**Kick-off memo: benchtop multichannel pipetting system**

Hospital and public health laboratories fill plates with hand pipettes. Staff tire, and rows get skipped. They want a 24-channel benchtop system that a technician can use without programming. These laboratories buy by tender, so we must document safety to IEC 61010-1, and their own technicians must be able to repair it with hand tools. We plan 400 a year. It is a premium product: accuracy and safety come before cost.

**Liquid**
- 24 channels at 18 mm pitch; 50 to 1,250 µl, set in steps of 1 µl or finer
- Error at full volume within 2 %; full volume drawn within 3 s
- The unit that holds the channels comes out without tools, for cleaning

**Labware**
- Two places for plates or racks with the ANSI/SLAS footprint, 127.76 x 85.48 mm
- Every well of 24-well (18 mm pitch), 96-well (9 mm) and 384-well (4.5 mm) plates
- Racks up to 100 mm high; fitted tips hang up to 85 mm below the head
- Snap-on tips: collar 8.6 mm outside and 7.1 mm inside, snap ring 6.85 mm, sealing cone 6.4 mm. Each takes up to 25 N to press on, and all 24 go on together.

**User**
- Steering takes no more than 10 N of hand force
- A hand caught under the descending head bears no more than 200 N, even if software fails. Pressing on tips may need more, but only while the user's other hand deliberately asks for it.

**Installation**
- At most 480 mm wide, 450 mm deep and 600 mm high, without the mains lead
- At most 30 kg
- 100 to 240 V mains, with a power supply rated at 150 W
- Surfaces are wiped with 70 % ethanol. A 30 ml spill on the deck must not reach the drives.

## Design

**What the brief asks of the machine**

Pressing on 24 tips takes 24 x 25 = 600 N; I size for 700 N. That force and the 200 N limit on a trapped hand pull against each other, and this shapes the vertical drive. A tip of 85 mm over a rack of 100 mm needs 185 mm under the head.

**Moving the head, not the plates**

| Choice | Option | Result |
|---|---|---|
| Sideways | Plates move under a fixed head | Two nests span 310 mm and move 160 + 2 x 6.75 mm to reach all wells: 484 of 480 mm, with open liquid shaken |
| | **Column moves behind a fixed deck** | 420 mm wide, plates at rest |
| Front to back | Motor axis | A further drive, for only seven positions |
| | **Each nest shifts by a hand lever** | ±6.75 mm in steps of 2.25; the user must set it |
| Steering | Free-running guides | The hand must move about 20 kg |
| | **Motors follow a force-sensing handle** | Light hand force, no programming |

The middle position serves 24-well plates, ±4.5 mm the 96-well rows, and ±2.25 and ±6.75 mm the 384-well rows. The column's own travel reaches the columns of wells.

**Holding the column down**

Seating tips lifts the column 67 mm in front of its face. With rails at 20 and 95 mm behind that face, the front one would take 700 x 162 / 75 = 1,510 N of lift. So the column's foot has a tongue that reaches under the deck to a rail 38 mm in front of the face: 700 x 162 / 133 = 850 N, on two blocks.

The tongue sweeps the rear of the deck, so the deck plate stands on three supports along its front. Under the right nest it sees 34.4 N m on 122 x 9.8 mm, or 18 MPa. The load also stands 45 mm behind the supports, and their screws take this tilt of 700 x 0.045 = 32 N m. The tongue passes a slot 9.4 mm high, too low for a finger.

The nests' guide screws run in slots of the deck plate, two of them right above the front rail. With their heads below the plate, only 0.5 mm would be left above the column's belt clamp, too little for a drip tray. So the heads run in pockets 4 mm deep in the plate's underside, and 1 mm covers, set in peelable silicone, close these from below. At the worst pocket the plate sees 24 N m on 101 x 9.8 mm, or 15 MPa.

**A carriage that can be lifted off its nut**

The carriage only rests on the ball nut's flange. If the head meets a hand, the nut runs on alone, with 6 mm of room, and opens a switch that stops downward drive without a processor. The hand bears the 8 kg carriage, 79 N, plus the impact: 0.09 m/s x √(8 kg x 75,000 N/m) = 70 N, taking a hand as 75 N/mm stiff.

To seat tips, the user's other hand holds a button on top of the carriage. The nut then runs through the gap and pulls on its shoulder screws, for 3 s at most.

Two 4 mm steel arms carry the head through slots only 6 mm wide. Each front slideway end puts 175 N on its arm, 107 mm from the arch's root: 19 N m on 42 x 4 mm, or 16 MPa.

**One plate for 24 pistons**

A 7.5 mm piston has 44.2 mm², so 1,250 µl take 28.3 mm. A 6 mm piston would need 44 mm, or 3.7 s at 12 mm/s. With a 10 mm piston, lost motion would cost 1.8 times the volume.

The ram's lips slide under the heads of studs on the piston plate, so the head slides out sideways. After blow-out, another 4.5 mm of stroke pushes the stripper plate. Its steps of 0.6 mm start eight tips at a time.

**What each axis needs and gets**

| Axis | Need | Drive | Gives |
|---|---|---|---|
| Sideways | 20 kg (estimate) x 2 m/s² = 40 N | 0.6 N m gear motor, belt pulley of 60 mm a turn | 60 N, 200 mm/s |
| Vertical | 600 N | 0.18 N m servo, 3:1 belt, 4 mm lead: 850 N before losses | 700 N, 90 mm/s |
| Pistons | Metering: seals 120 N (estimate). Ejecting: 24 tips x 25 N more, 720 N at worst | Stepper, 2:1 belt, 2 mm lead | 400 N at 12 mm/s, 800 N peak |

While seating at 700 N, load and screw are 109.5 mm apart: 77 N m over blocks 96 mm apart gives 400 N a block, light work for size 15 rails. The vertical motor has a spring-applied brake.

**A handle that feels**

The handle stands on a 14 x 14 mm beam with two windows, which leave hinges 2 mm thick. One window senses vertical force, the other sideways force. 10 N bend a hinge with 10 x 12 / 4 = 30 N mm: 3.2 MPa, or 45 µm/m in aluminium, enough for a strain gauge bridge. A fore-and-aft push strains both hinges alike and cancels.

**Materials and processes at 400 a year**

| Pieces | Material | Process and what it asks |
|---|---|---|
| Base, deck and carriage plates, nests | Aluminium 6061-T6 | Milled, anodised; seats that must agree share a set-up |
| Column foot, upright, cheeks | Aluminium 6061-T6 | Milled, left bare to carry protective earth |
| Cylinder block | Aluminium 6061-T6 | Milled, hard anodised; 24 bores in one set-up |
| Sensor beam | Aluminium 7075-T6 | Milled and drilled from three sides |
| Arms | Steel S235 | Laser cut, zinc plated |
| Column skin, sill | Steel DC01 | Cut, bent, powder coated |
| Levers | Stainless 304 | Laser cut, ground |
| Guide covers | Stainless 304 | Laser cut |
| Pistons | Stainless 304 | Headed, ground, polished |
| Tip fittings, stem, knob | Stainless 303 | Turned |
| Slide pads | Acetal | Milled |
| Deck housing, covers, handle shells | ABS | Moulded; draft, even walls |
| Load button | PC | Moulded, translucent |
| Display window | Glass | Cut, edges ground, chemically toughened |
| Keys, grips, chain anchors | PA12 | Powder printed, no tools |

Motors, rails, ball screws, belts, bearings, O-rings, switches, display, inlet and power supply are bought.

**Wires that travel**

One cable chain lies under the deck, another hangs in the column. The first needs 110 + π x 25 = 189 mm for its longest reach and the bend; it is 210 mm long. The mains wires stay in the column, sleeved and tied to its left cheek. The handle's wires run down through its hollow stem.

**Building it and opening it again**

1. Rails, stops and sideways motor go on the base plate.
2. The column, built aside with screw and supply, goes on its blocks; then vertical motor, main board, chains and sideways belt.
3. Carriage frame, piston drive, handle and carriage board follow.
4. The deck drops onto the base plate on its own dowels and is screwed from below, so it returns to its place after service.
5. Column shell, cap and carriage cover close it.
6. The head slides in from the right, behind a door held by one knob.

**Check against the brief**

| Target | Verdict |
|---|---|
| 24 channels, 18 mm pitch, 50 to 1,250 µl | Met: 6 x 4 at 18 mm; 1.1 to 28.3 mm of a 32.5 mm stroke |
| 1 µl steps | Met: a full motor step is 0.005 mm, 0.22 µl |
| 2 % error | To be tested |
| Full volume in 3 s | Met: 2.4 s plus ramps |
| Two places, all wells | Positions met; a small plate has 0.87 mm of play across the nest, so entry into 384 wells is to be tested |
| Rack 100 mm, tip 85 mm | Met: 223 mm from nest floor to fittings. But beside a 100 mm rack on the right, the head's knob stops the fittings 64 mm above the left nest's floor, so shorter tips can't reach that floor: open until the knob ends within 88 mm of the column's middle, not 97 |
| Tip fit, 25 N each | Force met, 700 N for 600; fit and ejection to be tested |
| Steering within 10 N | To be tested |
| Trapped hand, 200 N | About 150 N by estimate; to be tested. Missed for a second person's hand while the load button is held |
| Head out without tools | Met: 12 turns of the knob free door and clamp, then the head slides out |
| 480 x 450 x 600 mm | Met: 420 x 389 x 545 |
| 30 kg | Met: 25.7 kg |
| Mains, 150 W supply | Met: it takes 85 to 264 V and is rated at 150 W |
| Ethanol | To be tested; the display window is toughened glass, since acrylic may craze |
| 30 ml spill | To be tested: a lip guards the rear edge, and the guide slots, which would drip onto the front rail, end in closed pockets. A film of 0.1 mm under a nest is 132 x 98 x 0.1 = 1.3 ml, and its two pockets hold 0.8 ml each; the test must show whether more than that creeps out under the slide pads |
| Repair with hand tools | To be tested; fascia, front shell and stem are bonded and change as one |
| IEC 61010-1 | To be tested |
| Premium cost | Not costed |

Open before release:
- There is no emergency stop button; travel ends when the hand lets go. That relies on software and its watchdog: a risk assessment to IEC 61010-1 must show that this is enough, or a button must cut the drivers' enable line.
- The sideways drive pushes with 70 N at most, but 20 kg at 200 mm/s still carry 0.4 J. On the same hand that is 0.2 x √(20 x 75,000) = 245 N: the speed must drop, or the buyer be asked what a sideways blow may reach.
- The column's slots have no bellows, and only wipers seal the rails. The ethanol test must include wiping across the slots; if liquid gets in, they need seals.
- The upper vertical buffer has 2 mm of stroke before the nut meets the top plate. That does not cover an unbraked run at full speed. The energy of rotor, screw and carriage has to be worked out, and the buffer and the gap above the nut lengthened to take it.

**A second person's hand**

While the load button is held, another person's hand under the head is not protected. This holds up release: the button must give full force only over the last few millimetres before the chosen rack's tips snap home, since a hand would hold the head higher; how to sense that height without software has to be worked out.

The model doesn't have this limit yet: its load button gives full force at any height.

design.py (build123d, millimetres) builds the pieces and their assembly, and ends with product, the parts list, where each made piece names the folder of its shop programs. Its other words: bodies: what moves as one, the first standing still; joins: how the copies of a body hold; joints: a tree, each at 0 in the pose drawn; stops: copies that meet at the end of a range; loops: pins that close a linkage; couples: gears, screws, belts and cables; followers: pushed along until they touch; springs: their two ends; order: each copy with the way it comes from, and how far; show: about six seconds of the product at work; limbs: a latch, tab or flap that bends as part of its piece; carries: the load of its use; yearly: how many are made in a year; spec: the ratings, loads, sizes and flows of such a product; drives: what moves each axis; tools: tool points with their payload; harnesses: wires and cables with their ends, holds and runs, cut to length. Part 1 of 6:

FILE: design.py
"""Benchtop multichannel pipette: a column on X, a carriage on Z, and a 24-channel head with its piston drive."""

import functools
import math
from typing import NamedTuple

from build123d import *


# Most pieces share the origin of their unit: base, nest, column, carriage, head or handle.
RIGHT, LEFT, BACK, FRONT, UP, DOWN = (1, 0, 0), (-1, 0, 0), (0, 1, 0), (0, -1, 0), (0, 0, 1), (0, 0, -1)
SIDES = (-1, 1)

# Axes
COLUMN_X = -8  # where the column stands
X_TRAVEL = (-110, 100)  # from the middle; on the right the column stops short of the cord clip
Z_TRAVEL = 190
CARRIAGE_Z = 320  # lower edge of the carriage, fully raised
HEAD_Y = -67  # centre line of head and nests, from the column's front
METERING, BLOW_OUT, EJECT, OVERRUN = 32.5, 2.5, 4.5, 0.5  # piston strokes, and the way left from ejection to the lower buffers
P_RANGE = (-BLOW_OUT - EJECT - OVERRUN, METERING)
FULL_VOLUME = 28.3  # the stroke for 1250 microlitres; the rest is for lost motion, calibration and an air gap

# Base plate and feet
FOOT_D, FOOT_PAD_D, FOOT_PAD_T = 24, 18, 1.5
PLATE_Z, PLATE_TOP = 12, 20
PLATE_REAR, PLATE_STEP, PLATE_FRONT = 148, -6, -150
PLATE_HALF, PLATE_WIDE_HALF = 196, 206
FEET = [(s * x, y) for x, y in ((197, -141), (184, 136)) for s in SIDES]
CORD_CLIP = (184, 124)

# Deck housing
DECK_HALF, DECK_FRONT, DECK_REAR = 210, -154.5, -1
DECK_Z, DECK_TOP = 10.5, 70
DECK_WALL, DECK_DRAFT = 3, 0.6
DECK_FRONT_R, DECK_REAR_R, DECK_EDGE_R = 11, 5, 3.5
DECK_MOUTH_HALF, DECK_MOUTH_Z = 167, (37.8, 47.2)  # the slot for the column's tongue and the buffers' stroke, over the sill; too narrow for a finger
SILL_Y = (-19, DECK_REAR - 0.3)
LIP_HALF, LIP_Y, LIP_T, LIP_Z = 200, DECK_REAR - 2.9, 2.2, (DECK_TOP - 1.5, DECK_TOP + 4.5)
BADGE_X, BADGE_Z, BADGE_DEPTH = (76, 161), (22, 52), 0.2  # recess for the type label
PORT_Y, PORT_Z, PORT_W, PORT_H = -63, 59, 13.5, 12  # USB type B

# Deck frame
DECK_PLATE_X, DECK_PLATE_Y, DECK_PLATE_Z = (-164, 150), (-134, -12), (57.2, DECK_TOP - DECK_WALL)
SUPPORT_XS, SUPPORT_Y = (-155, -72, 141), -112
SUPPORT_T, SUPPORT_W, SUPPORT_PITCH, SUPPORT_DOWEL_OUT = 12, 44, 28, 4
PORT_BOARD_X, PORT_BOARD_L, PORT_BOARD_W, PORT_STANDOFF = 189, 34, 36, 32
PORT_BOARD_HOLES = [(8, s * 13) for s in SIDES]

# Nests; the pocket takes the ANSI/SLAS 1 footprint of 127.76 x 85.48
NEST_XS, NEST_Z = (-96, 64), 73
NEST_L, NEST_W, NEST_H = 150, 110, 17.5
POCKET_L, POCKET_W, POCKET_DEPTH, POCKET_RELIEF = 128.4, 86.1, 9, 1.2
SCALLOP_W, SCALLOP_DEPTH = 66, 2.5
POCKET_LEAD_IN, POCKET_CORNER = 1.1, 2  # at 30 degrees round the rim; how far the corner reliefs are set in
LOCATOR_Y, LOCATOR_Z = 18, 12.5  # its screws
LOCATOR_X, LOCATOR_ARM, LOCATOR_T = (POCKET_L / 2 + 0.3, POCKET_L / 2 + 5), (21, 39), 1.2
LOCATOR_GAP, LOCATOR_NOSE_W, LOCATOR_RAMP = 127, 5, 20  # the noses press on plates of 127.51 to 128.01
LEVER_WAY_W, LEVER_WAY_H = 53, 3.8
LEVER_T, LEVER_W, LEVER_TIP_W, LEVER_END, LEVER_PIVOT_D = 3.6, 10, 6, 98, 4.1
GRIP_X, GRIP_W, GRIP_Z = (86, 102), 12, (-1.3, 18.7)
# The four rows of channels meet a 24-well plate in the middle detent, a 96-well plate or tip rack at 4.5 to either side, and a 384-well plate at 2.25 and 6.75.
NEST_STEP, NEST_DETENTS = 2.25, range(-3, 4)
NEST_SHIFT = NEST_STEP * NEST_DETENTS[-1]
LEVER_ARM, DETENT_R = 28.5, 59  # from the pivot to the nest's pin and to the detent
DETENT_BALL, DETENT_RISE, DETENT_CONE = 3, 0.75, 118  # the ball stands so far into a conical seat in the lever
DETENT_DEPTH = DETENT_RISE + DETENT_BALL / 2 * (1 / math.sin(math.radians(DETENT_CONE / 2)) - 1)
LEVER_ANGLES = [math.degrees(math.atan(k * NEST_STEP / LEVER_ARM)) for k in NEST_DETENTS]
LEVER_SWING = LEVER_ANGLES[-1]
PAD_L, PAD_W, PAD_RIM = 132, 98, 5  # slide pad under the nest
PAD_T = NEST_Z - DECK_PLATE_Z[1]
NEST_GUIDES = [(s * 42, s * 31) for s in SIDES]
NEST_GUIDE_L = 12  # leaves 0.2 under the roof of its pocket in the deck plate
GUIDE_D, GUIDE_HEAD, GUIDE_THREAD = 3.98, (7, 3), (3, 4.5)  # the shoulder screws of the nests and of the Z nut
GUIDE_POCKET_W, GUIDE_POCKET_Z = GUIDE_HEAD[0] + 0.6, (DECK_PLATE_Z[0], NEST_Z - NEST_GUIDE_L + 0.2)
GUIDE_COVER = (16, 30, 1)


class Rail(NamedTuple):
    """A profile rail and its block, as catalogued."""

    width: float
    height: float
    length: float
    pitch: float
    screw: float
    sink: float
    block: tuple  # length, width, underside and top
    holes: tuple  # pitch along, pitch across, depth

    @property
    def stations(self):
        count = int(self.length // self.pitch)
        return [(k - (count - 1) / 2) * self.pitch for k in range(count)]

    @property
    def block_holes(self):
        return [(a * self.holes[0] / 2, b * self.holes[1] / 2) for a in SIDES for b in SIDES]


class Pulley(NamedTuple):
    """A flanged timing pulley, as catalogued."""

    pitch: float
    teeth: int
    bore: float
    flange_d: float
    hub_d: float
    hub_l: float
    face: float
    flange_t: float
    pinned: bool = False  # by a spring pin through hub and shaft; otherwise a set screw bears on a flat

    @property
    def radius(self):
        return self.pitch * self.teeth / math.tau - 0.127 * self.pitch

    @property
    def middle(self):
        return self.hub_l + self.flange_t + self.face / 2

    @property
    def length(self):
        return self.hub_l + 2 * self.flange_t + self.face


# X guides and drive
REAR_RAIL, REAR_RAIL_Y = Rail(9, 6.5, 300, 20, 3, 3.5, (28.9, 20, 2, 10), (10, 15, 3)), 95
X_RAIL, X_RAIL_Y = Rail(15, 10, 322, 40, 3, 4.5, (42.1, 32, 4, 16), (20, 25, 4)), -38
X_RAIL_Z, X_BLOCK_X = PLATE_TOP - 1, 28
X_PULLEY, X_IDLER = Pulley(3, 20, 8, 23, 16, 7.5, 10.3, 1.2), Pulley(3, 20, 9, 23, 0, 0, 10.3, 1.2)
X_MOTOR_X, X_IDLER_X, X_BELT_Y = -186, 177, -14
HTD_W, HTD_T, GT2_W, GT2_T = 9, 1.2, 6, 0.65  # belts without their teeth
BELT_TEETH, TOOTH_GROOVE = [(s * (k + 0.5) * X_PULLEY.pitch, X_BELT_Y) for s in SIDES for k in range(3, 17)], (11, 2, 1.3)  # one for each tooth that lies on the tongue
BELT_CLAMP_HALF, BELT_CLAMP_T = 33, 3.5
BRACKET_T, X_MOTOR_Y, X_IDLER_Y = 8, X_BELT_Y - 23, X_BELT_Y - 7  # faces that motor and idler seat on
IDLER_FOOT_X, IDLER_FOOT_Y, IDLER_FOOT_T = (167, 201), (-43, X_IDLER_Y - BRACKET_T), 6
X_MOTOR_D, X_MOTOR_LENGTHS, X_MOTOR_PCD = 36, (33, 57, 14), 28  # gearbox, motor, encoder
MOTOR_BOSS_D, SHAFT_INSIDE, SHAFT_FLAT, SET_SCREW_L, CROSS_PIN_D = 18, 20, 0.5, 5, 3
BUFFER_D, BUFFER_H, BUFFER_STUD = 10, 12, 8
FLAG_D, FLAG_L, FLAG_OUT, HOME_LEAD, HOME_H = 4, 16, 7, 13, 8.5
X_STOP_Y, X_PIN_X, HARD_PIN_L = -62, 14, 20
X_STOP_L, X_STOP_W, X_STOP_AXIS, X_STOP_HOLES = 33, 14, 8.5, [(17, 0), (26.5, 0)]
X_HOME_X = X_PIN_X + X_TRAVEL[0] + 1.2  # the stop pin still covers the beam when it lies against the buffer

# Column skin
COLUMN_HALF, COLUMN_DEPTH, COLUMN_Z, COLUMN_TOP = 73.5, 143, 30, 523.5
SLOPE_Z, NECK_Y, NECK_Z = 462, 73, 501.5
SHEET, BEND_R = 1.5, 1.5
SLOT_X, SLOT_Z = (56, 62), 126
DIMPLE_YS, DIMPLE_Z, DIMPLE_D, DIMPLE_H = (42, 92), 55, 14, 3
PANEL_Z, PANEL_FLANGE, PANEL_FLANGE_Z, PANEL_TAB = 55, 11.5, (130, 508), 20
PANEL_STUDS, PANEL_STUD_HOLE, PANEL_STUD_L = [(s * 38, 0, PANEL_Z + 6) for s in SIDES], 3.05, 8  # flush, since they pass behind the deck
APRON_T, APRON_HALF, APRON_FLANGE = 2, 68, 20
CAP_HALF, CAP_Y, CAP_EDGE, CROWN = 74, (-1, 75), 10, 6.5
CAP_GRIP_HALF, CAP_GRIP_Y, CAP_GRIP_T = 65, 125, 8.5
INLET_X, INLET_Z, INLET_Y = -26, 80, 138  # IEC 60320 C14 with switch and fuse
INLET_CUT, INLET_FLANGE, INLET_DEPTH = (47.5, 27.5), (51.5, 31, 3), 22

# Column frame
FRAME_HALF = COLUMN_HALF - SHEET - DIMPLE_H
SOLE_Y, SOLE_TOP = (2, 139), 50
TONGUE_HALF, TONGUE_Y, TONGUE_Z = 50, -68, X_RAIL_Z + X_RAIL.block[3]
RIDGE_Y, RIDGE_W, RIDGE_H = X_RAIL_Y + X_RAIL.block[1] / 2, 3, 1.5  # under the tongue; the X blocks lie against it
DUCT_W, DUCT_DEPTH, DUCT_END = 16, 10, 82
DUCT_TIE_YS, CHEEK_TIES, TIE_HOLE_D, TIE_PITCH = (36, 12, -16), [(122, 130), (101, 265)], 3.4, 9  # cable ties through pairs of holes
TONGUE_NECK_Y, TONGUE_NECK_Z = (-6, SOLE_Y[0]), (DECK_MOUTH_Z[0] + 0.7, DECK_MOUTH_Z[1] - 0.7)  # where it passes the deck's rear wall
X_AXIS_Z = SOLE_TOP - X_PULLEY.radius
CHEEK_T = 10
UPRIGHT_HALF, UPRIGHT_Y, UPRIGHT_TOP = FRAME_HALF - CHEEK_T, (58, 70), 512
UPRIGHT_MID = sum(UPRIGHT_Y) / 2
UPRIGHT_DOWELS = [(s * 33, UPRIGHT_MID, SOLE_TOP) for s in SIDES]
BELT_WINDOW_X, BELT_WINDOW_Z = (-34, 42), (69, 96)
CABLE_NOTCH_X, CABLE_NOTCH_Z = -53, 490
CHEEK_OUTLINE = [(34, SOLE_TOP), (138, SOLE_TOP), (138, 120, 10), (78, 440, 5), (54, 440, 3), (54, 100, 10), (34, 75, 5)]
TOP_PLATE_Z = (UPRIGHT_TOP, COLUMN_TOP - SHEET)
TOP_DOWELS = [(s * 20, UPRIGHT_MID) for s in SIDES]

# Z guides and drive
Z_RAIL, Z_RAIL_X, Z_RAIL_Z = Rail(15, 15, 360, 60, 4, 5.3, (61.4, 34, 4.3, 28), (26, 26, 5)), 38, 306
Z_SCREW_Y, Z_SCREW_D, Z_LEAD, Z_SHOULDER, Z_THREAD_L = 42.5, 12, 4, 120.5, 392
Z_BEARING, Z_TOP_BEARING, Z_LOCK_NUT = (10, 16, 26, 8), (8, 12.5, 22, 7), (10, 14, 12)  # bore, inner ring, outside, width
Z_NUT = (24, 40, 40, 10, 30)  # body, length, flange, its thickness, over its flats
CAP_NIP = 0.5  # a bearing pair stands so much above its block, 0.26 with the narrowest rings, and the cap clamps it
BEARING_BLOCK_HALF, BEARING_BLOCK_Y, BEARING_BLOCK_Z = 36, 17, (100, Z_SHOULDER - CAP_NIP)
BEARING_BOLT_Z = 109
BEARING_DOWELS = [(s * 31.5, UPRIGHT_Y[0], BEARING_BOLT_Z) for s in SIDES]
Z_PULLEY, Z_PINION = Pulley(3, 60, 8, 61, 24, 7.5, 10.3, 1.2, pinned=True), X_PULLEY._replace(pinned=True)
Z_BELT_Z, Z_CENTRES, Z_MOTOR_X = 85, 72.5, 36  # a belt of 270
Z_MOTOR_Y = Z_SCREW_Y + math.sqrt(Z_CENTRES**2 - Z_MOTOR_X**2)
Z_MOUNT_Z = (100, 110)
Z_MOTOR_D, Z_MOTOR_LENGTHS, Z_MOTOR_PCD = 42, (85, 25, 16), 32  # motor, brake, encoder
Z_HOME_X, Z_BUFFER_X = -12, (29, 5)
# The carriage only rests on the ball nut's flange. If the head meets a hand, the nut runs on alone and opens a switch, and the drive stops within 2 mm:
# the hand bears the carriage's 79 N, and 70 N more from its 8 kg at full speed. To seat tips, the nut runs through the gap and pulls on its screws' heads.
LIFT_OFF, Z_NUT_FLOAT = 6, 0.3
NUT_SWITCH_X, NUT_SWITCH_D, NUT_SWITCH_L, NUT_SWITCH_HEAD = 17, 5, 19.5, (7, 3)
NUT_PLUNGER_D, NUT_PLUNGER_L, NUT_PLUNGER_STROKE = 2, 7, (-1, 0.4)

# Supply and main board on the upright's back
SUPPLY_SIZE, SUPPLY_Z, SUPPLY_STEP, TERMINAL_PITCH, TERMINAL_H = (97, 159, 30), 396, 17, 9.5, 17
SUPPLY_HOLES, SUPPLY_PLATE_HOLES = ([(a * x, b * y) for a in SIDES for b in SIDES] for x, y in ((38.5, 58.5), (20, 85.5)))
SUPPLY_PLATE_T = 4
BOARD_T = 1.6
MAIN_BOARD_W, MAIN_BOARD_L, MAIN_BOARD_X, MAIN_BOARD_Z, MAIN_STANDOFF = 68, 150, -22, 200, 6
MAIN_BOARD_HOLES = [(a * 29, b * 70) for a in SIDES for b in SIDES]
EARTH_POINT, SUPPLY_EARTH, BOND_POINT = (-38, 84, SOLE_TOP), (6, UPRIGHT_Y[1], 288), (26, UPRIGHT_Y[1], 297)
LOCK_WASHER_T = {3: 0.5, 4: 0.8}  # as squeezed

# Carriage skin; z counts from its lower edge
COVER_HALF, COVER_REAR, COVER_TOP, COVER_WALL = 73.4, -2, 207.5, 3
COVER_DRAFT, COVER_FALL = 0.8, 1.2  # of the sides and of the top
COVER_CORNER_Y, COVER_FRONT, COVER_CORNER_R, COVER_EDGE_R = -156, -166.5, 8, 3.5
COVER_HEM = [(0, 0), (-135, 1.3), (-170, 5)]
SCOOP_R, SCOOP_DEPTH, SCOOP_TOP, SCOOP_SLOPE, SCOOP_BLEND = 155, 6.5, 150, 50, 2  # 70 wide; it ends under a sloping brow
BULGE_H, BULGE_FLANK, BULGE_FRONT, BULGE_TOPS, BULGE_R, BULGE_BLEND = 5.5, 5, -133, (123, 121, 115.5), 8, 4
DOOR_INSET, DOOR_GAP, RIB_DRAFT = 2.5, 0.5, 0.6
COVER_SCREW_Y, COVER_SCREW_Z, COVER_STANDOFF = -23.5, 143, 9
COVER_PEGS, PEG_D, COVER_TAB_W, COVER_TAB_Z = [(s * 57, -141) for s in SIDES], 4.4, 12, (6, 8)
KNOB_D, KNOB_X, KNOB_NECK_D, KNOB_Z = 19, (83, 97), 10, 30
BUTTON_Y, BUTTON_D, BUTTON_Z, BUTTON_RISE, BUTTON_RIM = -98, 56, 219.5, 5, COVER_TOP - 3
BUTTON_WALL, BUTTON_TRAVEL, STALK_R, STALK_WASHER = 1.8, 2.5, (3.8, 4.1), (4.3, 12, 1)
BUTTON_CEILING = BUTTON_Z + BUTTON_RISE - BUTTON_WALL
GUIDE_Z, SLEEVE_D, SLEEVE_TOP = (199, BUTTON_RIM - BUTTON_TRAVEL), 13.4, 219.5  # the button's guide
BUTTON_SPRING_D, BUTTON_SPRING_WIRE, BUTTON_SPRING_FREE = 16, 1, 28
LOAD_KEY_SIZE = (15, 5, 8, 3)  # side and height of the load switch, top and travel of its stem
KEY_TACT, TACT_H, TACT_SOCKET = (6, 2.4), 7.3, 1.8  # body and square head of the handle's tactile switches
KEY_TRAVEL, TACT_STROKE = 0.7, (0.3, 1.1)  # each key lands on a stop of its own, after its switch has closed and before that bottoms
NOSE_HALF, NOSE_TIP_R, NOSE_TIP, NOSE_WALL, NOSE_EDGE_R = 23, 17, -222.5, 2, 1.5
NOSE_TOPS = (51.5, 47.5)  # at the cover and at the tip
NOSE_KEEL, CHIN_WALLS = [(-146, 0.5), (-190, 10.5), (-224, 22)], (2.5, 1.8, 1.4)

# Carriage frame
ARM_X = (57, 61)
SLIDER_Y, FRAME_Z = (18, UPRIGHT_Y[0] - Z_RAIL.block[3]), (2, 160)
SLIDER_MID = sum(SLIDER_Y) / 2
Z_BLOCK_ZS = (33, 129)
NUT_BLOCK_HALF, NUT_BLOCK_TOP = 29.5, UPRIGHT_TOP - BUFFER_H - CARRIAGE_Z
NUT_BLOCK_DOWELS, NUT_DOWEL_L = [(x, SLIDER_Y[0] + 4) for x in (-4, 14)], 28
BACK_PLATE_Y, FRONT_PLATE_Y, FRONT_PLATE_TOP = (-16, -4), (-128, -118), 100
HEAD_ROOM = 118  # under the arms' beams
DRIVE_PLATE_Y, DRIVE_PLATE_Z = (-109, BACK_PLATE_Y[0]), (144, FRAME_Z[1])
WIRE_NOTCH_X, ARM_TIE_YS, LIGHT_LEAD = 26, (15, -18), (-34, 15.5)
SLIDEWAY_X, SLIDEWAY_T, SLIDEWAY_Z = (-70, 68), 15, (20, 57)
GROOVE_PLAY, GROOVE_RELIEF, GROOVE_FUNNEL, GROOVE_LAND_X = 0.1, 0.8, (12, 3), 50
SLIDEWAY_YS = (BACK_PLATE_Y[0] - SLIDEWAY_T / 2, FRONT_PLATE_Y[1] + SLIDEWAY_T / 2)
BAR_H, STOP_BAR_T, STOP_BAR_GAP = 16, 4, 0.5
CLAMP_H, CLAMP_T, CLAMP_GAP = 30, 5, 1  # the clamp stands off the slideways' ends
CLAMP_HEEL_Y, CLAMP_HEEL_Z, CLAMP_TOE = (-9, -4), (19, 38), 8
KNOB_SEAT, KNOB_STUD = SLIDEWAY_X[1] + CLAMP_GAP + CLAMP_T, (4, 14)
DOOR_PEG_Z = 24
DOWEL_D, DOWEL_L, SLIDEWAY_DOWEL_X = 4, 12, 50
ARM_DOWELS = {"slider": (SLIDER_MID, Z_BLOCK_ZS), "back": (sum(BACK_PLATE_Y) / 2, (44, 110)), "front": (sum(FRONT_PLATE_Y) / 2, (40, 80))}  # y and heights
ARM_SLOT_L, ARM_SLOT_DEPTH = 5, 8.5  # in the plates' edges, for the upper dowel of each pair
DOOR_SWITCH_AT, DOOR_SWITCH_PITCH = (50, BACK_PLATE_Y[0], 80), 9.5
LIGHT_BOARD_L, LIGHT_BOARD_W, LIGHT_BOARD_HOLES = 120, 13, [(s * 22, 0) for s in SIDES]
CARRIAGE_BOARD_W, CARRIAGE_BOARD_L, CARRIAGE_BOARD_Y, CARRIAGE_STANDOFF = 110, 96, -82, 25
CARRIAGE_BOARD_Z = FRAME_Z[1] + CARRIAGE_STANDOFF
CARRIAGE_BOARD_HOLES = [(s * x, y) for x, y in ((50, 32), (36, -20)) for s in SIDES]

# Head; z counts from the underside of the cylinder block
HEAD_Z, CHANNEL_PITCH = 3, 18
CHANNELS = [((i - 2.5) * CHANNEL_PITCH, (j - 1.5) * CHANNEL_PITCH) for i in range(6) for j in range(4)]
# A 1250 microlitre snap-on tip has a collar 8.6 across, for the 9 pitch of its rack. The collar (bore 7.1) goes over the shank, its ring (bore 6.85) snaps into
# the neck, its cone (bore 6.4) seals on the O-ring, and a ledge in it stops on the fitting's end, with the rim 0.3 under the stripper plate.
# The stripper catches 0.6 of the rim all round and pushes it 3 to 4.2; the tip is free after 2.5.
FITTING_D, FITTING_L, FITTING_NOSE_D, FITTING_NECK_Z = 7, 18, 6, (-10.8, -9.5)
FITTING_SHOULDER, FITTING_THREAD, FITTING_BORE, FITTING_KEY = (8, 1), (6, 7.5), 2.55, 2.5
FITTING_SOCKET_Z, FITTING_GLAND_D = (-FITTING_L, 2.5 - FITTING_L), 6.2
FITTING_RING_Z = (0.8, 2.3)  # its groove, which is also the thread's relief, begins where the gland's lead-in ends
RING_LEAD_ANGLE, RING_LEAD_R = 20, (0.15, 0.5)  # lead-in to ISO 3601-2, rounded at the face and into the gland
TIP_RING, TIP_RING_Z, TIP_GROOVE_D, TIP_GROOVE_W = (4.6, 1), -14.5, 4.8, 1.3
BLOCK_HALF, BLOCK_HALF_W, BLOCK_H = 68, 35.5, 54
TONGUE_OUT, HEAD_TONGUE_Z = 6, (37, 45)  # the ribs that run in the slideways
KEY_TOP, WEDGE_ANGLE = 49, 30  # in the head's middle a wedge leads up to the ribs' taller half, so the head goes in one way only
PULL_W, PULL_Z, PULL_DEPTH, PULL_LIP = 42, (6, 28), 14, (4, 5)  # finger pocket; thickness and height of its lip
BORE_D, BORE_FLOOR, PISTON_D = 8.1, FITTING_THREAD[1], 7.5
PISTON_RING, GLAND_D, GLAND_H = (7.1, 1.8), 10.6, 2.3  # the ring is squeezed 14 %, fills 70 % of its gland and runs in PFPE grease
THIN_PLATE_T, PISTON_PLATE_T = 3, 10
PISTON_L, PISTON_HEAD, PISTON_LEAD_IN, PISTON_FLOAT = 60, (9.5, 2), (0.5, 1.2), 0.03
POSTS = [(a * 2 * CHANNEL_PITCH, b * CHANNEL_PITCH) for a in SIDES for b in SIDES]
POST_D, POST_L, POST_HEAD = 5, 60, (9, 4)
POST_TRAVEL = POST_L - BLOCK_H  # 1 more than the ram can push them
SPRING_D, SPRING_WIRE, SPRING_L, SPRING_FREE = 7, 0.6, 26, 32
PISTON_PLATE_Z = POST_L + POST_HEAD[1] + BLOW_OUT
KEEPER_TOP = PISTON_PLATE_Z + PISTON_PLATE_T + THIN_PLATE_T
PISTON_STOP, ROD_L, ROD_WASHER = METERING + 0.5, 80, (3.2, 9, 0.8)  # a washer on each rod keeps the pistons in a head that is taken out
HEAD_RODS, HEAD_ROD_TOP = [(s * 60, -s * 26) for s in SIDES], PISTON_PLATE_Z + PISTON_PLATE_T + PISTON_STOP
HEAD_BUSH, RAM_BUSH = (6, 10, 10), (8, 12, 16)
ROD_UNDER, BUSH_OVER = 0.025, (0.01, 0.03)  # the middle of f8 on the rods, and of H7 inside and r7 outside the bushes
STRIPPER_HALF, STRIPPER_T, STRIPPER_STEP, STRIPPER_STEP_XS, STRIPPER_PLAY = 56, 4, 0.6, (32, 18), 0.2
STUD_NECK, STUD_HEAD, STUD_THREAD, STUD_KEY, STUD_PILOT = (7, 4), (12, 4), (4, 11), 3, (3.05, 4)
STUDS = [(k * CHANNEL_PITCH, s * CHANNEL_PITCH) for k in (-2, 1) for s in SIDES]
ID_BOARD_L, ID_BOARD_W, ID_BOARD_Z, ID_POCKET = 30, 14, 42, 4.5
ID_BOARD_HOLES, ID_PADS = [(s * 11, 0) for s in SIDES], [(s * 2.5, -3) for s in SIDES]

# Piston drive
RAM_Z, RAM_X, RAM_H, RAM_SEAT, RAM_SPINE = HEAD_Z + KEEPER_TOP, (-46, 50), 17, 12, 11
RAM_ROD_X, RAM_STOP_X, COUPLING_PLAY = 38, 23, 0.1
RAM_ROD_L, RAM_BUFFER, RAM_WASHER = 85, (8, 15, 2), (5.3, 15, 1.2)  # a buffer under a washer on each rod lands on the drive plate, with or without a head
RAM_RODS, RAM_ROD_TOP, RAM_ROD_WAY = [(s * RAM_ROD_X, HEAD_Y) for s in SIDES], DRIVE_PLATE_Z[1] - P_RANGE[0] + RAM_BUFFER[2], RAM_WASHER[1] + 2
RAM_LIP_END, RAM_RAMP = 36, (12, 3.2)  # run and rise: 15 degrees
P_SCREW_D, P_LEAD, P_THREAD_L = 8, 2, 64
P_BEARING, P_LOCK_NUT, P_NUT = (6, 10.5, 17, 6), (6, 9, 5), (14, 16, 27, 4, 18)
P_CAP_Z = FRAME_Z[1] + CAP_NIP
P_SHOULDER = P_CAP_Z - 2 * P_BEARING[3]
P_PULLEY, P_PINION = Pulley(2, 40, 5, 28, 18, 7, 7, 1), Pulley(2, 20, 5, 16, 16, 7, 7, 1)
P_PULLEY_Z, P_CENTRES = P_CAP_Z + 6, 64.7  # a belt of 190
P_MOTOR_Y = HEAD_Y - P_CENTRES
NEMA_SIDE, NEMA_L, NEMA_PITCH, NEMA_BOSS_D = 42.3, 40, 31, 22  # NEMA 17

# Force sensor and stem
BEAM_Z, BEAM_ROOT_T, BEAM_END = (30, 44), 8, -191
CELL_YS, CELL_D, CELL_PITCH, CELL_WAIST = (-152, -177), 10, 12, 7  # the windows for vertical and for sideways force
STEM_D, STEM_FLANGE_D, STEM_SEAT_D, STEM_PILOT_D, STEM_BORE, STEM_UP = 11, 20, 18, 10, 4.2, 35
STEM_DOWEL_D, STEM_DOWEL_R, STEM_GROOVE_D, STEM_GROOVE_Z = 2.5, 7.6, 9, (20, 22)
STEM_FLANGE_T, STEM_DOWN, STEM_RELIEF_Z, STEM_NUT = 6.5, 21, (-13, -10.5), (14, 7)  # the nut gets 12 N m: 6 kN, and 140 MPa in the relief

# Handle; y counts from the stem's axis, z from the lower edge of the collar
HANDLE_Y, HANDLE_Z, HANDLE_WALL, COLLAR_H, SPIGOT_D = -206, BEAM_Z[1] + STEM_FLANGE_T, 2.2, 12, 23
HANDLE_ROWS = [  # height, back, widest line, front, half width, fullness of back and front
    (0, 13.2, 0, -13.2, 13.2, 2, 2),
    (14, 13.5, -1, -14.9, 14.1, 2, 2),
    (28, 14.3, -2.5, -18.2, 15.3, 2, 2.1),
    (42, 14.9, -4, -21.3, 16.5, 2, 2.3),
    (56, 15, -6, -23.7, 17.4, 2, 2.5),
    (70, 14, -7.5, -25.3, 18, 2, 2.7),
    (84, 12.1, -8.5, -26.3, 18.4, 2, 3),
    (98, 11, -8.5, -24.7, 19, 2, 3.7),
    (112, 10.4, -6, -20.2, 19.9, 2, 4.7),
    (126, 11, -2.5, -15.2, 20.6, 2, 5.4),
    (140, 13.5, 1.5, -10.2, 21.1, 2.1, 5.4),
    (153, 16.8, 5.5, -5.5, 21.3, 2.2, 5.4),
    (165, 19.4, 9.5, -1, 21.2, 2.4, 5.4),
    (177, 20.5, 13, 4, 20.6, 2.4, 5.4),
]
HANDLE_TOP, HANDLE_TOP_R, SEAM_GAP = 174, 4, 0.05
LAP_LIP, LAP_REBATE, LAP_Z = (1.2, 1.3), (1.1, 1.5), 37  # both seams are lapped: depth under the skin and length; the lower end
LAP_CHIN = [(8.8, 56, 8), (11.2, 80)]  # half of the edge where the lip ends bluntly behind the fascia's chin
SHELL_BOSSES, SHELL_BOSS_DS, SHELL_BOSS_GAP = [(0, -14.5, 47), (0, 12, 168.5)], (5, 7.6), 0.8  # where they meet; in front and rear shell; room for the display to pass
HANDLE_DRAFT = math.tan(math.radians(2))
HANDLE_SEAM = [(0, -2), (-0.5, 12), (-4.5, 47), (-7.5, 75), (-8, 91), (-5, 113), (2, 138), (15, 180)]
FASCIA_SEAM = [(-26, 48), (-21.5, 54), (-19.8, 66), (-20, 85), (-17.6, 100), (-10.8, 122), (-1.5, 148), (10.2, 180)]
DOWEL_SLOT = ((-1.3, 1.3), (0, STEM_DOWEL_R + 1.5), (0, 4))
HOOK_W = 16
HOOK_CORE = [(6, 108, 11, 16), (12.5, 108.4, 10.5, 5.5), (16, 108.6, 10, 2.6), (22, 108.7, 9, 1.3)]  # y, z, width and height of the hollow in its root
HOOK_TOP = [(9, 119), (14, 112.3), (22, 111), (30, 107.5), (37.6, 97)]
HOOK_CENTRE, HOOK_RADII = (22.3, 95), (13, 11.5)  # of the arch under it
FACE_AT, FACE_TILT = (0, -17.3, 120), 19.7  # centre of the touch wheel
WHEEL_D, OK_KEY_D = 32, 11
WINDOW_W, WINDOW_L, WINDOW_T, WINDOW_V = 26, 29, 1, 35
RUN_KEY_R, RUN_KEY_W, KEY_GAP = (17.7, 25), 25, 0.4
RUN_KEY_DEPTH, TRAY_WALL = 3, 1.2  # it sits in a tray of the fascia
EJECT_Z, EJECT_W = 78, 15
HANDLE_BOARD_DEPTH, HANDLE_BOARD_T = 12, 1  # behind the face
HANDLE_BOARD_HOLES = [(-10.5, 15.5), (10.5, 15.5), (0, -31)]
DISPLAY_PINS, WHEEL_PINS = [(2 * k - 7, WINDOW_V - 3) for k in range(8)], [(a * 8, b * 1.27) for a in SIDES for b in SIDES]
MODULE_PIN, MODULE_HOLE_D = (0.5, 2.2), 0.8  # the pins pass through the board, and are soldered by hand from its rear after reflow
KEY_VS, KEY_STEM_D = (0, -21.3, -40.5), 5.5  # OK, run and eject switches

# Cable chains and their anchors
ANCHOR_W, ANCHOR_L, ANCHOR_H, ANCHOR_PITCH, ANCHOR_BORE = 24, 10, 12, 16, 4.8
ANCHOR_AXIS, ANCHOR_SLIT, CHAIN_H, CHAIN_W, CHAIN_INSIDE, CHAIN_PITCH, CHAIN_CATCH = 7, 2, 8, 13.4, (5.4, 10.4), 15, (5, 8)
X_CHAIN_X, X_CHAIN_YS, X_CHAIN_Z = -22, (-78, -128), PLATE_TOP + ANCHOR_AXIS
X_CHAIN_L, Z_CHAIN_L, X_EYE_Z = 210, 360, SOLE_TOP - 1.5
WIRE_GROOVE_X, WIRE_GROOVE_Y, WIRE_GROOVE_DEPTH = -58, (-104, -58), 3  # takes the home sensor's lead under the X chain
TIE_MOUNT, TIE_MOUNT_H = 12.5, 3.2
Z_CHAIN_XS, Z_CHAIN_Y, Z_CHAIN_ZS = (-40, 30), SLIDER_Y[0] - ANCHOR_AXIS, (484, 455)

# Screws: pitch, clearance hole, head of ISO 4762, counterbore and hexagon key, by size
PITCH = {2: 0.4, 2.5: 0.45, 3: 0.5, 4: 0.7, 5: 0.8, 6: 1, 8: 1.25, 10: 1}
CLEARANCE = {2: 2.4, 2.2: 2.6, 2.5: 2.9, 3: 3.4, 4: 4.5, 5: 5.5, 6: 6.6}
CAP_HEAD = {2: 3.8, 2.5: 4.5, 3: 5.5, 4: 7, 5: 8.5, 6: 10}
COUNTERBORE = {2.2: 4.8, 3: 6.5, 4: 8, 5: 10, 6: 11}
HEX_KEY = {2: 1.5, 2.5: 2, 3: 2.5, 4: 3, 5: 4, 6: 5}
CAP, BUTTON, SUNK, PAN, TAPPING = "ISO4762", "ISO7380", "ISO10642", "ISO7045", "TAPPING"
RELIEF_W, RELIEF_D = 1.5, {4: 3, 6: 4.6, 10: 8.5}  # the groove at the end of a turned thread
DRILL_POINT, LEAD_IN, PRESS = 140, 0.4, 0.02  # holes are reamed so much under size for pressed pins, and over size for pins that slide or are bonded in


# ---------------------------------------------------------------- features

CUT = Mode.SUBTRACT
ON, UNDER = (Align.CENTER, Align.CENTER, Align.MIN), (Align.CENTER, Align.CENTER, Align.MAX)


def both(half, middle=0):
    return middle - half, middle + half


def facing(point, z_dir, x_dir=None):
    """A place whose z axis points along z_dir."""
    return Plane(point, x_dir=x_dir or (BACK if abs(z_dir[0]) > 0.5 else RIGHT), z_dir=z_dir).location


def ring_of(diameter, angles, x=0, y=0):
    return [(x + diameter / 2 * math.cos(math.radians(a)), y + diameter / 2 * math.sin(math.radians(a))) for a in angles]


def at_height(points, z):
    return [(x, y, z) for x, y in points]


def mirrored(half):
    """The whole of an outline that is symmetric about its second axis."""
    return half + [(-u, *rest) for u, *rest in reversed(half)]


def outline(corners):
    """A polygon; a third number rounds that corner."""
    points = [corner[:2] for corner in corners]
    if sum(a[0] * b[1] - a[1] * b[0] for a, b in zip(points, points[1:] + points[:1])) < 0:
        points.reverse()
    with BuildSketch() as sketch:
        Polygon(*points, align=None)
        for u, v, radius in (corner for corner in corners if len(corner) == 3 and corner[2]):
            fillet(sketch.vertices().sort_by_distance((u, v, 0))[0], radius)
    return sketch.sketch


def prism(axis, shape, span, mode=Mode.ADD):
    """Extrudes a sketch or a list of corners over span: (y, z) along "x", (x, z) along "y", (x, y) along "z"."""
    plane, way = {"x": (Plane.YZ.offset(span[0]), RIGHT), "y": (Plane.XZ.offset(-span[0]), BACK), "z": (Plane.XY.offset(span[0]), UP)}[axis]
    sketch = outline(shape) if isinstance(shape, list) else shape
    extrude(plane * sketch, amount=span[1] - span[0], dir=way, mode=mode)


def slab(x, y, z, mode=Mode.ADD, r=0, axis="z"):
    """A block between the given faces, with the edges along axis rounded by r."""
    u, v, span = {"x": (y, z, x), "y": (x, z, y), "z": (x, y, z)}[axis]
    prism(axis, [(u[0], v[0], r), (u[1], v[0], r), (u[1], v[1], r), (u[0], v[1], r)], span, mode)


def rounded(width, height, r):
    return outline(mirrored([(width / 2, -height / 2, r), (width / 2, height / 2, r)]))


def slots(points, length, width, angle=0):
    with BuildSketch() as sketch:
        with Locations(*points):
            SlotOverall(length, width, rotation=angle)
    return sketch.sketch


def turned(profile, mode=Mode.ADD):
    """Revolves corners (radius, z) about the z axis."""
    revolve(Plane.XZ * outline(profile), Axis.Z, mode=mode)


def bosses(points, way, d, length, mode=Mode.ADD):
    with Locations(*[facing(point, way) for point in points]):
        Cylinder(d / 2, length, align=ON, mode=mode)


def tapers(points, way, d, length, mode=Mode.ADD, draft=1):
    """Moulded bosses or holes that narrow along the way."""
    with Locations(*[facing(point, way) for point in points]):
        Cone(d / 2, d / 2 - length * math.tan(math.radians(draft)), length, align=ON, mode=mode)


def holes(points, way, d, depth):
    bosses(points, way, d, depth, CUT)


def lead_ins(points, way, d):
    with Locations(*[facing(point, way) for point in points]):
        Cone(d / 2 + LEAD_IN, d / 2 - LEAD_IN, 2 * LEAD_IN, align=ON, mode=CUT)


def bores(points, way, d, depth):
    """Seats for bearings, bushes, rods and pilots."""
    holes(points, way, d, depth)
    lead_ins(points, way, d)


def blind_holes(points, way, d, depth, drill, run_on):
    """Holes that are finished to d, with the drilled hole running on below."""
    tip = drill / 2 / math.tan(math.radians(DRILL_POINT / 2))
    with BuildPart(mode=Mode.PRIVATE) as tool:
        turned([(0, 0), (d / 2, 0), (d / 2, depth), (drill / 2, depth), (drill / 2, depth + run_on), (0, depth + run_on + tip)])
    with Locations(*[facing(point, way) for point in points]):
        add(tool.part, mode=CUT)


def threads(points, way, d, engaged):
    """Blind tapped holes for screws that go in by engaged."""
    blind_holes(points, way, d, math.ceil(2 * (engaged + 1.6 * PITCH[d])) / 2, d - PITCH[d], 2 * PITCH[d])


def dowel_holes(points, way, d, depth):
    blind_holes(points, way, d, depth + 0.5, round(d, 1) - 0.2, 0.6)
    lead_ins(points, way, d)


def hexagon(across_flats, span, mode=Mode.ADD):
    prism("z", ring_of(across_flats / math.cos(math.radians(30)), range(0, 360, 60)), span, mode)


class Screws(NamedTuple):
    """A set of like screws. The holes in both pieces and the screws' places all come from it."""

    standard: str
    d: float
    length: float
    way: tuple  # where the shanks point
    grip: float  # from the seat to the tapped piece
    seats: list  # the faces that the heads bear on
    sink: float = 0  # depth of the counterbore

    @property
    def out(self):
        return tuple(-v for v in self.way)

    @property
    def bought(self):
        return f"{self.standard} {'' if self.standard == TAPPING else 'M'}{self.d:g}x{self.length:g}"


def clear_for(*names):
    """Clearance holes, counterbores and countersinks."""
    for screws in (SCREWS[name] for name in names):
        holes(screws.seats, screws.way, CLEARANCE[screws.d], screws.grip)
        if screws.standard == SUNK:
            rim = 1.12 * screws.d + screws.sink
            with Locations(*[facing(seat, screws.way) * Pos(0, 0, -screws.sink) for seat in screws.seats]):
                Cone(rim, screws.d / 2, rim - screws.d / 2, align=ON, mode=CUT)
        elif screws.sink:
            holes(screws.seats, screws.out, COUNTERBORE[screws.d], screws.sink)


def tap_for(*names, through=0):
    """Tapped holes: blind, or through that thickness."""
    for screws in (SCREWS[name] for name in names):
        mouths = [Vector(seat) + Vector(screws.way) * screws.grip for seat in screws.seats]
        if through:
            holes(mouths, screws.way, screws.d, through)
        else:
            threads(mouths, screws.way, screws.d, screws.length - screws.grip)


def size(span):
    return span[1] - span[0]


def spots(place, points, z=0):
    """Points (x, y) of a placed piece, in the frame that it is placed in."""
    return [tuple((place * Pos(x, y, z)).position) for x, y in points]


# ---------------------------------------------------------------- places

BASE = Location()
NESTS = [Pos(NEST_XS[0], HEAD_Y, NEST_Z) * Rot(0, 0, 180), Pos(NEST_XS[1], HEAD_Y, NEST_Z)]
COLUMN = Pos(COLUMN_X, 0, 0)
CARRIAGE = COLUMN * Pos(0, 0, CARRIAGE_Z)
HEAD = CARRIAGE * Pos(0, HEAD_Y, HEAD_Z)
HANDLE = CARRIAGE * Pos(0, HANDLE_Y, HANDLE_Z)
FACE = Pos(FACE_AT) * Rot(90 - FACE_TILT, 0, 0)  # in the handle: y up along the fascia, z out of it

X_STOPS = [facing((X_PIN_X + x + s * (FLAG_D / 2 + BUFFER_H), X_STOP_Y, PLATE_TOP), UP, (s, 0, 0)) for s, x in zip(SIDES, X_TRAVEL)]
X_HOME = facing((X_HOME_X, X_STOP_Y, PLATE_TOP), UP)
Z_HOME = facing((Z_HOME_X, SLIDER_MID, UPRIGHT_TOP), DOWN, LEFT)
P_HOME = facing((-RAM_STOP_X, HEAD_Y, DRIVE_PLATE_Z[0]), DOWN, BACK)
HOME_HOLES = [(9, s * 3.5) for s in SIDES]
PORT_BOARD = Pos(PORT_BOARD_X, PORT_Y, PLATE_TOP + PORT_STANDOFF)
MAIN_BOARD = facing((MAIN_BOARD_X, UPRIGHT_Y[1] + MAIN_STANDOFF, MAIN_BOARD_Z), BACK, LEFT)
SUPPLY = facing((0, UPRIGHT_Y[1] + SUPPLY_PLATE_T, SUPPLY_Z), BACK, LEFT)
INLET = facing((INLET_X, INLET_Y, INLET_Z), BACK, LEFT)
CARRIAGE_BOARD = Pos(0, CARRIAGE_BOARD_Y, CARRIAGE_BOARD_Z)
LIGHT_BOARD = facing((0, SLIDEWAY_YS[1], SLIDEWAY_Z[0]), DOWN)
ID_BOARD = facing((ID_POCKET - BLOCK_HALF, 0, ID_BOARD_Z), LEFT, FRONT)
HANDLE_BOARD = FACE * Pos(0, 0, -HANDLE_BOARD_DEPTH) * Rot(0, 180, 0)  # its parts face the rear shell
DOOR_SWITCH = facing(DOOR_SWITCH_AT, FRONT, DOWN)
DOOR_PLUNGER = facing((-2.5, 8.1, 3.2), BACK)  # on the switch
NUT_SWITCH = Pos(NUT_SWITCH_X, Z_SCREW_Y, NUT_BLOCK_TOP)
CONTACTS = Pos(SLIDEWAY_X[0] - STOP_BAR_T / 2, HEAD_Y, KNOB_Z + BAR_H / 2)
X_ANCHOR = facing((X_CHAIN_X, X_CHAIN_YS[1], PLATE_TOP), UP)
Z_ANCHOR = facing((Z_CHAIN_XS[1], SLIDER_Y[0], Z_CHAIN_ZS[1] - CARRIAGE_Z), FRONT, DOWN)
ANCHOR_HOLES = [(0, s * ANCHOR_PITCH / 2) for s in SIDES]
REAR_DOWELS, FRONT_DOWELS = ([(s * SLIDEWAY_DOWEL_X, y, KNOB_Z) for s in SIDES] for y in (BACK_PLATE_Y[0], FRONT_PLATE_Y[1]))  # between a slideway and its plate
DOOR_PEGS = [(KNOB_SEAT, y, DOOR_PEG_Z) for y in SLIDEWAY_YS]
SUPPORT_HOLES = [(x, SUPPORT_Y + s * SUPPORT_PITCH / 2) for x in SUPPORT_XS for s in SIDES]
DECK_DOWELS = [(x, SUPPORT_Y) for x in SUPPORT_XS[::2]]  # in both ends of the outer supports: they locate the deck to the X rail
DETENT_SEATS = ring_of(2 * DETENT_R, LEVER_ANGLES, -LEVER_ARM)
CROSS, DIAGONALS = (0, 90, 180, 270), (45, 135, 225, 315)
Z_NUT_HOLES, P_NUT_HOLES = ring_of(32, DIAGONALS), ring_of(21, (30, 150, 210, 330))
Z_NUT_SCREWS = [(x, Z_SCREW_Y + y, FRAME_Z[1]) for x, y in Z_NUT_HOLES]
NEMA_HOLES = [(a * NEMA_PITCH / 2, b * NEMA_PITCH / 2) for a in SIDES for b in SIDES]
FACE_OUT = tuple(Plane(FACE).z_dir)

BASE_SCREWS = {
    "Foot screw": Screws(CAP, 4, 12, UP, 4, [(x, y, PLATE_Z - 4) for x, y in FEET]),
    "Rear rail screw": Screws(CAP, 3, 10, DOWN, 3, [(x, REAR_RAIL_Y, PLATE_TOP + 3) for x in REAR_RAIL.stations]),
    "X rail screw": Screws(CAP, 3, 12, DOWN, 5.5, [(x, X_RAIL_Y, X_RAIL_Z + 5.5) for x in X_RAIL.stations]),
    "Motor bracket screw": Screws(CAP, 4, 16, UP, 8, [(X_MOTOR_X + s * 14, X_MOTOR_Y + BRACKET_T / 2, PLATE_Z) for s in SIDES]),
    "Idler bracket screw": Screws(CAP, 4, 12, DOWN, IDLER_FOOT_T, [(x, sum(IDLER_FOOT_Y) / 2, PLATE_TOP + IDLER_FOOT_T) for x in both(10, sum(IDLER_FOOT_X) / 2)]),
    "Sill screw": Screws(BUTTON, 4, 8, DOWN, SHEET, [(x, SILL_Y[0] + 6, PLATE_TOP + SHEET) for x in (-140, 0, 140)]),
    "X motor screw": Screws(CAP, 3, 10, FRONT, 4.5, [(x, X_MOTOR_Y + 4.5, z) for x, z in ring_of(X_MOTOR_PCD, CROSS, X_MOTOR_X, X_AXIS_Z)], 3.5),
    "Idler screw": Screws(BUTTON, 5, 20, FRONT, 13.5, [(X_IDLER_X, X_IDLER_Y + 13.5, X_AXIS_Z)]),
    "X stop screw": Screws(CAP, 4, 12, DOWN, 6, [seat for stop in X_STOPS for seat in spots(stop, X_STOP_HOLES, 6)], X_STOP_W - 6),
    "X home screw": Screws(PAN, 2, 8, DOWN, 3, spots(X_HOME, HOME_HOLES, 3)),
    "X anchor screw": Screws(CAP, 3, 10, DOWN, 4, spots(X_ANCHOR, ANCHOR_HOLES, 4)),
    "Port board screw": Screws(CAP, 3, 6, DOWN, BOARD_T, spots(PORT_BOARD, PORT_BOARD_HOLES, BOARD_T)),
    "Support screw": Screws(CAP, 5, 16, UP, 8, [(x, y, PLATE_Z) for x, y in SUPPORT_HOLES]),
    "Deck screw": Screws(CAP, 5, 12, DOWN, 4, [(x, y, DECK_PLATE_Z[0] + 4) for x, y in SUPPORT_HOLES], 6),
}
NEST_SCREWS = {
    "Pad screw": Screws(SUNK, 4, 12, DOWN, PAD_T - 0.5, [(x, -y, -0.5) for x, y in NEST_GUIDES], 0.5),
    "Locator screw": Screws(TAPPING, 2.2, 6.5, LEFT, 2.2, [(LOCATOR_X[1] + 2.2, s * LOCATOR_Y, LOCATOR_Z) for s in SIDES], 3),
}
COLUMN_SCREWS = {
    "X block screw": Screws(CAP, 3, 10, DOWN, 6.8, [(s * X_BLOCK_X + x, X_RAIL_Y + y, TONGUE_Z + 6.8) for s in SIDES for x, y in X_RAIL.block_holes], 8.2),
    "Rear block screw": Screws(CAP, 3, 12, DOWN, 9.5, [(x, REAR_RAIL_Y + y, COLUMN_Z + 9.5) for x, y in REAR_RAIL.block_holes], 10.5),  # the steel block is tapped 3 deep
    "Belt clamp screw": Screws(SUNK, 3, 10, DOWN, BELT_CLAMP_T, [(s * x, X_BELT_Y - 9, SOLE_TOP + BELT_CLAMP_T) for x in (11.5, 28) for s in SIDES]),
    "Chain driver screw": Screws(CAP, 3, 10, BACK, 4, [(X_CHAIN_X + s * 9, TONGUE_Y - 4, SOLE_TOP - 6) for s in SIDES]),
    "Upright screw": Screws(CAP, 6, 25, UP, 13, [(s * x, UPRIGHT_MID, SOLE_TOP - 13) for x in (18, 48) for s in SIDES], 7),
    "Cheek foot screw": Screws(CAP, 4, 25, UP, 14, [(s * (FRAME_HALF - CHEEK_T / 2), 126, SOLE_TOP - 14) for s in SIDES], 6),
    "Top plate screw": Screws(CAP, 5, 16, DOWN, 4.5, [(s * 36, UPRIGHT_MID - 0.5, UPRIGHT_TOP + 4.5) for s in SIDES], 5.5),
    "Cap screw": Screws(CAP, 5, 16, DOWN, 7, [(s * 46, y, TOP_PLATE_Z[1] + 7) for y in (12, 48) for s in SIDES], 12),
    "Z rail screw": Screws(CAP, 4, 20, BACK, 9.7, [(s * Z_RAIL_X, UPRIGHT_Y[0] - 9.7, Z_RAIL_Z + z) for s in SIDES for z in Z_RAIL.stations]),
    "Bearing block screw": Screws(CAP, 6, 25, FRONT, 12, [(s * 24, UPRIGHT_Y[1], BEARING_BOLT_Z) for s in SIDES]),
    "Z bearing cap screw": Screws(CAP, 3, 8, DOWN, 3, [(x, y, Z_SHOULDER + 3) for x, y in ring_of(34, (35, 145, 215, 325), 0, Z_SCREW_Y)]),
    "Z mount screw": Screws(CAP, 4, 12, LEFT, 5, [(UPRIGHT_HALF + 5, Z_MOTOR_Y + s * 14, sum(Z_MOUNT_Z) / 2) for s in SIDES]),
    "Z motor screw": Screws(CAP, 3, 12, UP, 6.5, [(x, y, Z_MOUNT_Z[1] - 6.5) for x, y in ring_of(Z_MOTOR_PCD, CROSS, Z_MOTOR_X, Z_MOTOR_Y)], 3.5),
    "Z home screw": Screws(PAN, 2, 8, UP, 3, spots(Z_HOME, HOME_HOLES, 3)),
    "Hanger screw": Screws(CAP, 3, 10, UP, 4, [(Z_CHAIN_XS[0] + x, Z_CHAIN_Y - 2, UPRIGHT_TOP - 4) for x in (16, 25)]),
    "Supply screw": Screws(SUNK, 3, 6, BACK, SUPPLY_PLATE_T, spots(SUPPLY, SUPPLY_HOLES, -SUPPLY_PLATE_T)),  # the supply allows 2 of thread
    "Supply plate screw": Screws(CAP, 4, 10, FRONT, SUPPLY_PLATE_T, spots(SUPPLY, SUPPLY_PLATE_HOLES)),
    "Main board screw": Screws(CAP, 3, 5, FRONT, BOARD_T, spots(MAIN_BOARD, MAIN_BOARD_HOLES, BOARD_T)),
    "Inlet bracket screw": Screws(CAP, 4, 10, DOWN, SHEET, [(INLET_X + s * 20, INLET_Y - 14, SOLE_TOP + SHEET) for s in SIDES]),
    "Earth screw": Screws(CAP, 4, 10, DOWN, LOCK_WASHER_T[4], spots(Pos(EARTH_POINT), [(0, 0)], LOCK_WASHER_T[4])),
    "Supply earth screw": Screws(CAP, 4, 10, FRONT, LOCK_WASHER_T[4], spots(facing(SUPPLY_EARTH, BACK), [(0, 0)], LOCK_WASHER_T[4])),
    "Bond screw": Screws(CAP, 4, 10, FRONT, LOCK_WASHER_T[4], spots(facing(BOND_POINT, BACK), [(0, 0)], LOCK_WASHER_T[4])),
    "Apron screw": Screws(CAP, 4, 10, DOWN, APRON_T + LOCK_WASHER_T[4], [(s * 50, 14, SOLE_TOP + APRON_T + LOCK_WASHER_T[4]) for s in SIDES]),
}
CARRIAGE_SCREWS = {
    "Z block screw": Screws(CAP, 4, 12, BACK, 7.7, [(s * Z_RAIL_X + x, SLIDER_Y[1] - 7.7, z + dz) for s in SIDES for z in Z_BLOCK_ZS for dz, x in Z_RAIL.block_holes], 4.3),
    "Z anchor screw": Screws(CAP, 3, 10, BACK, 4, spots(Z_ANCHOR, ANCHOR_HOLES, 4)),
    "Nut block screw": Screws(CAP, 5, 20, DOWN, 11, [(s * 23, SLIDER_MID + 0.5, FRAME_Z[1] + 11) for s in SIDES], 9),
    "Drive plate screw": Screws(CAP, 4, 16, FRONT, 7, [(x, BACK_PLATE_Y[0] + 7, sum(DRIVE_PLATE_Z) / 2) for x in (-44, 0, 44)], 5),
    "Rear slideway screw": Screws(CAP, 5, 12, FRONT, 4.5, [(s * 38, BACK_PLATE_Y[0] + 4.5, KNOB_Z) for s in SIDES], 7.5),
    "Front slideway screw": Screws(CAP, 5, 12, BACK, 4.5, [(s * 38, FRONT_PLATE_Y[1] - 4.5, KNOB_Z) for s in SIDES], 5.5),
    "Stop bar screw": Screws(SUNK, 4, 12, RIGHT, STOP_BAR_T, [(SLIDEWAY_X[0] - STOP_BAR_T, y, KNOB_Z) for y in SLIDEWAY_YS]),
    "Contact screw": Screws(CAP, 2, 6, DOWN, 2, spots(CONTACTS, [(0, s * 9) for s in SIDES], 2)),
    "Light board screw": Screws(CAP, 2.5, 6, UP, BOARD_T, spots(LIGHT_BOARD, LIGHT_BOARD_HOLES, BOARD_T)),
    "Door switch screw": Screws(CAP, 2, 10, BACK, 6.4, spots(DOOR_SWITCH, [(s * DOOR_SWITCH_PITCH / 2, 0) for s in SIDES], 6.4)),
    "P bearing cap screw": Screws(BUTTON, 3, 8, DOWN, THIN_PLATE_T, [(x, y, P_CAP_Z + THIN_PLATE_T) for x, y in ring_of(26, DIAGONALS, 0, HEAD_Y)]),
    "P motor screw": Screws(CAP, 3, 6, DOWN, THIN_PLATE_T, [(x, P_MOTOR_Y + y, FRAME_Z[1] + THIN_PLATE_T) for x, y in NEMA_HOLES]),
    "P mount screw": Screws(CAP, 4, 10, DOWN, THIN_PLATE_T, [(s * 17, DRIVE_PLATE_Y[0] + 10, FRAME_Z[1] + THIN_PLATE_T) for s in SIDES]),
    "P home screw": Screws(PAN, 2, 8, UP, 3, spots(P_HOME, HOME_HOLES, 3)),
    "Carriage board screw": Screws(CAP, 3, 22, DOWN, GUIDE_Z[1] - CARRIAGE_BOARD_Z, spots(CARRIAGE_BOARD, CARRIAGE_BOARD_HOLES, GUIDE_Z[1] - CARRIAGE_BOARD_Z)),
    "Beam screw": Screws(CAP, 5, 16, BACK, BEAM_ROOT_T, [(s * 15, FRONT_PLATE_Y[0] - BEAM_ROOT_T, sum(BEAM_Z) / 2) for s in SIDES]),
    "Nose screw": Screws(CAP, 3, 10, BACK, 3, [(s * (NOSE_HALF + 6), FRONT_PLATE_Y[0] - 3, 40) for s in SIDES]),
    "Chin screw": Screws(SUNK, 3, 8, UP, 3, [(s * 44, sum(FRONT_PLATE_Y) / 2, FRAME_Z[0] - 3) for s in SIDES]),
}
RAM_SCREWS = {
    "P nut screw": Screws(CAP, 3, 10, DOWN, P_NUT[3], [(x, HEAD_Y + y, RAM_Z + RAM_SEAT + P_NUT[3]) for x, y in P_NUT_HOLES]),
    "Ram rod screw": Screws(BUTTON, 5, 10, DOWN, RAM_WASHER[2], at_height(RAM_RODS, RAM_ROD_TOP + RAM_WASHER[2])),
}
BUTTON_SCREWS = {
    "Button screw": Screws(TAPPING, 4.2, 9.5, UP, STALK_WASHER[2], [(0, BUTTON_Y, GUIDE_Z[0] - STALK_WASHER[2])]),
}
HEAD_SCREWS = {
    "Rod screw": Screws(BUTTON, 3, 6, DOWN, ROD_WASHER[2], at_height(HEAD_RODS, HEAD_ROD_TOP + ROD_WASHER[2])),
    "Seal plate screw": Screws(SUNK, 3, 10, DOWN, THIN_PLATE_T, [(x, y, BLOCK_H + THIN_PLATE_T) for x, y in ((-60, 0), (-18, -18), (-18, 18), (18, -18), (18, 18), (60, 0))]),
    "Identity board screw": Screws(PAN, 2, 6, RIGHT, BOARD_T, spots(ID_BOARD, ID_BOARD_HOLES, BOARD_T)),
}
HANDLE_SCREWS = {
    "Handle board screw": Screws(TAPPING, 2.2, 6.5, FACE_OUT, HANDLE_BOARD_T, spots(HANDLE_BOARD, HANDLE_BOARD_HOLES, HANDLE_BOARD_T)),
    "Handle screw": Screws(TAPPING, 2.2, 6.5, FRONT, 2, [(s * 8.4, 2, COLLAR_H / 2) for s in SIDES], 10),
    "Shell screw": Screws(TAPPING, 2.2, 6.5, FRONT, 2, [(x, y + 2, z) for x, y, z in SHELL_BOSSES], 28),
}
for side, hand, inward in ((-1, "Left", RIGHT), (1, "Right", LEFT)):
    arm_face = side * ARM_X[1]
    COLUMN_SCREWS |= {
        f"{hand} cheek screw": Screws(CAP, 5, 12, inward, 4.5, [(side * (UPRIGHT_HALF + 4.5), UPRIGHT_MID, z) for z in (78, 186, 306, 426)], 5.5),
        f"{hand} shell screw": Screws(PAN, 4, 10, inward, SHEET + LOCK_WASHER_T[4], [(side * (FRAME_HALF + SHEET + LOCK_WASHER_T[4]), y, DIMPLE_Z) for y in DIMPLE_YS]),
    }
    CARRIAGE_SCREWS |= {
        f"{hand} slider screw": Screws(CAP, 5, 12, inward, 4, [(arm_face, SLIDER_MID, z) for z in (9, 81, 153)]),
        f"{hand} back screw": Screws(CAP, 4, 12, inward, 4, [(arm_face, sum(BACK_PLATE_Y) / 2, z) for z in (12, 60, 125)]),
        f"{hand} drive screw": Screws(CAP, 4, 12, inward, 4, [(arm_face, y, sum(DRIVE_PLATE_Z) / 2) for y in (-40, -94)]),
        f"{hand} front screw": Screws(CAP, 4, 12, inward, 4, [(arm_face, sum(FRONT_PLATE_Y) / 2 - 0.5, z) for z in (16, 50, 90)]),
        f"{hand} cover screw": Screws(SUNK, 4, 8, inward, COVER_WALL, [(arm_face + side * (COVER_STANDOFF + COVER_WALL), COVER_SCREW_Y, COVER_SCREW_Z)]),
    }
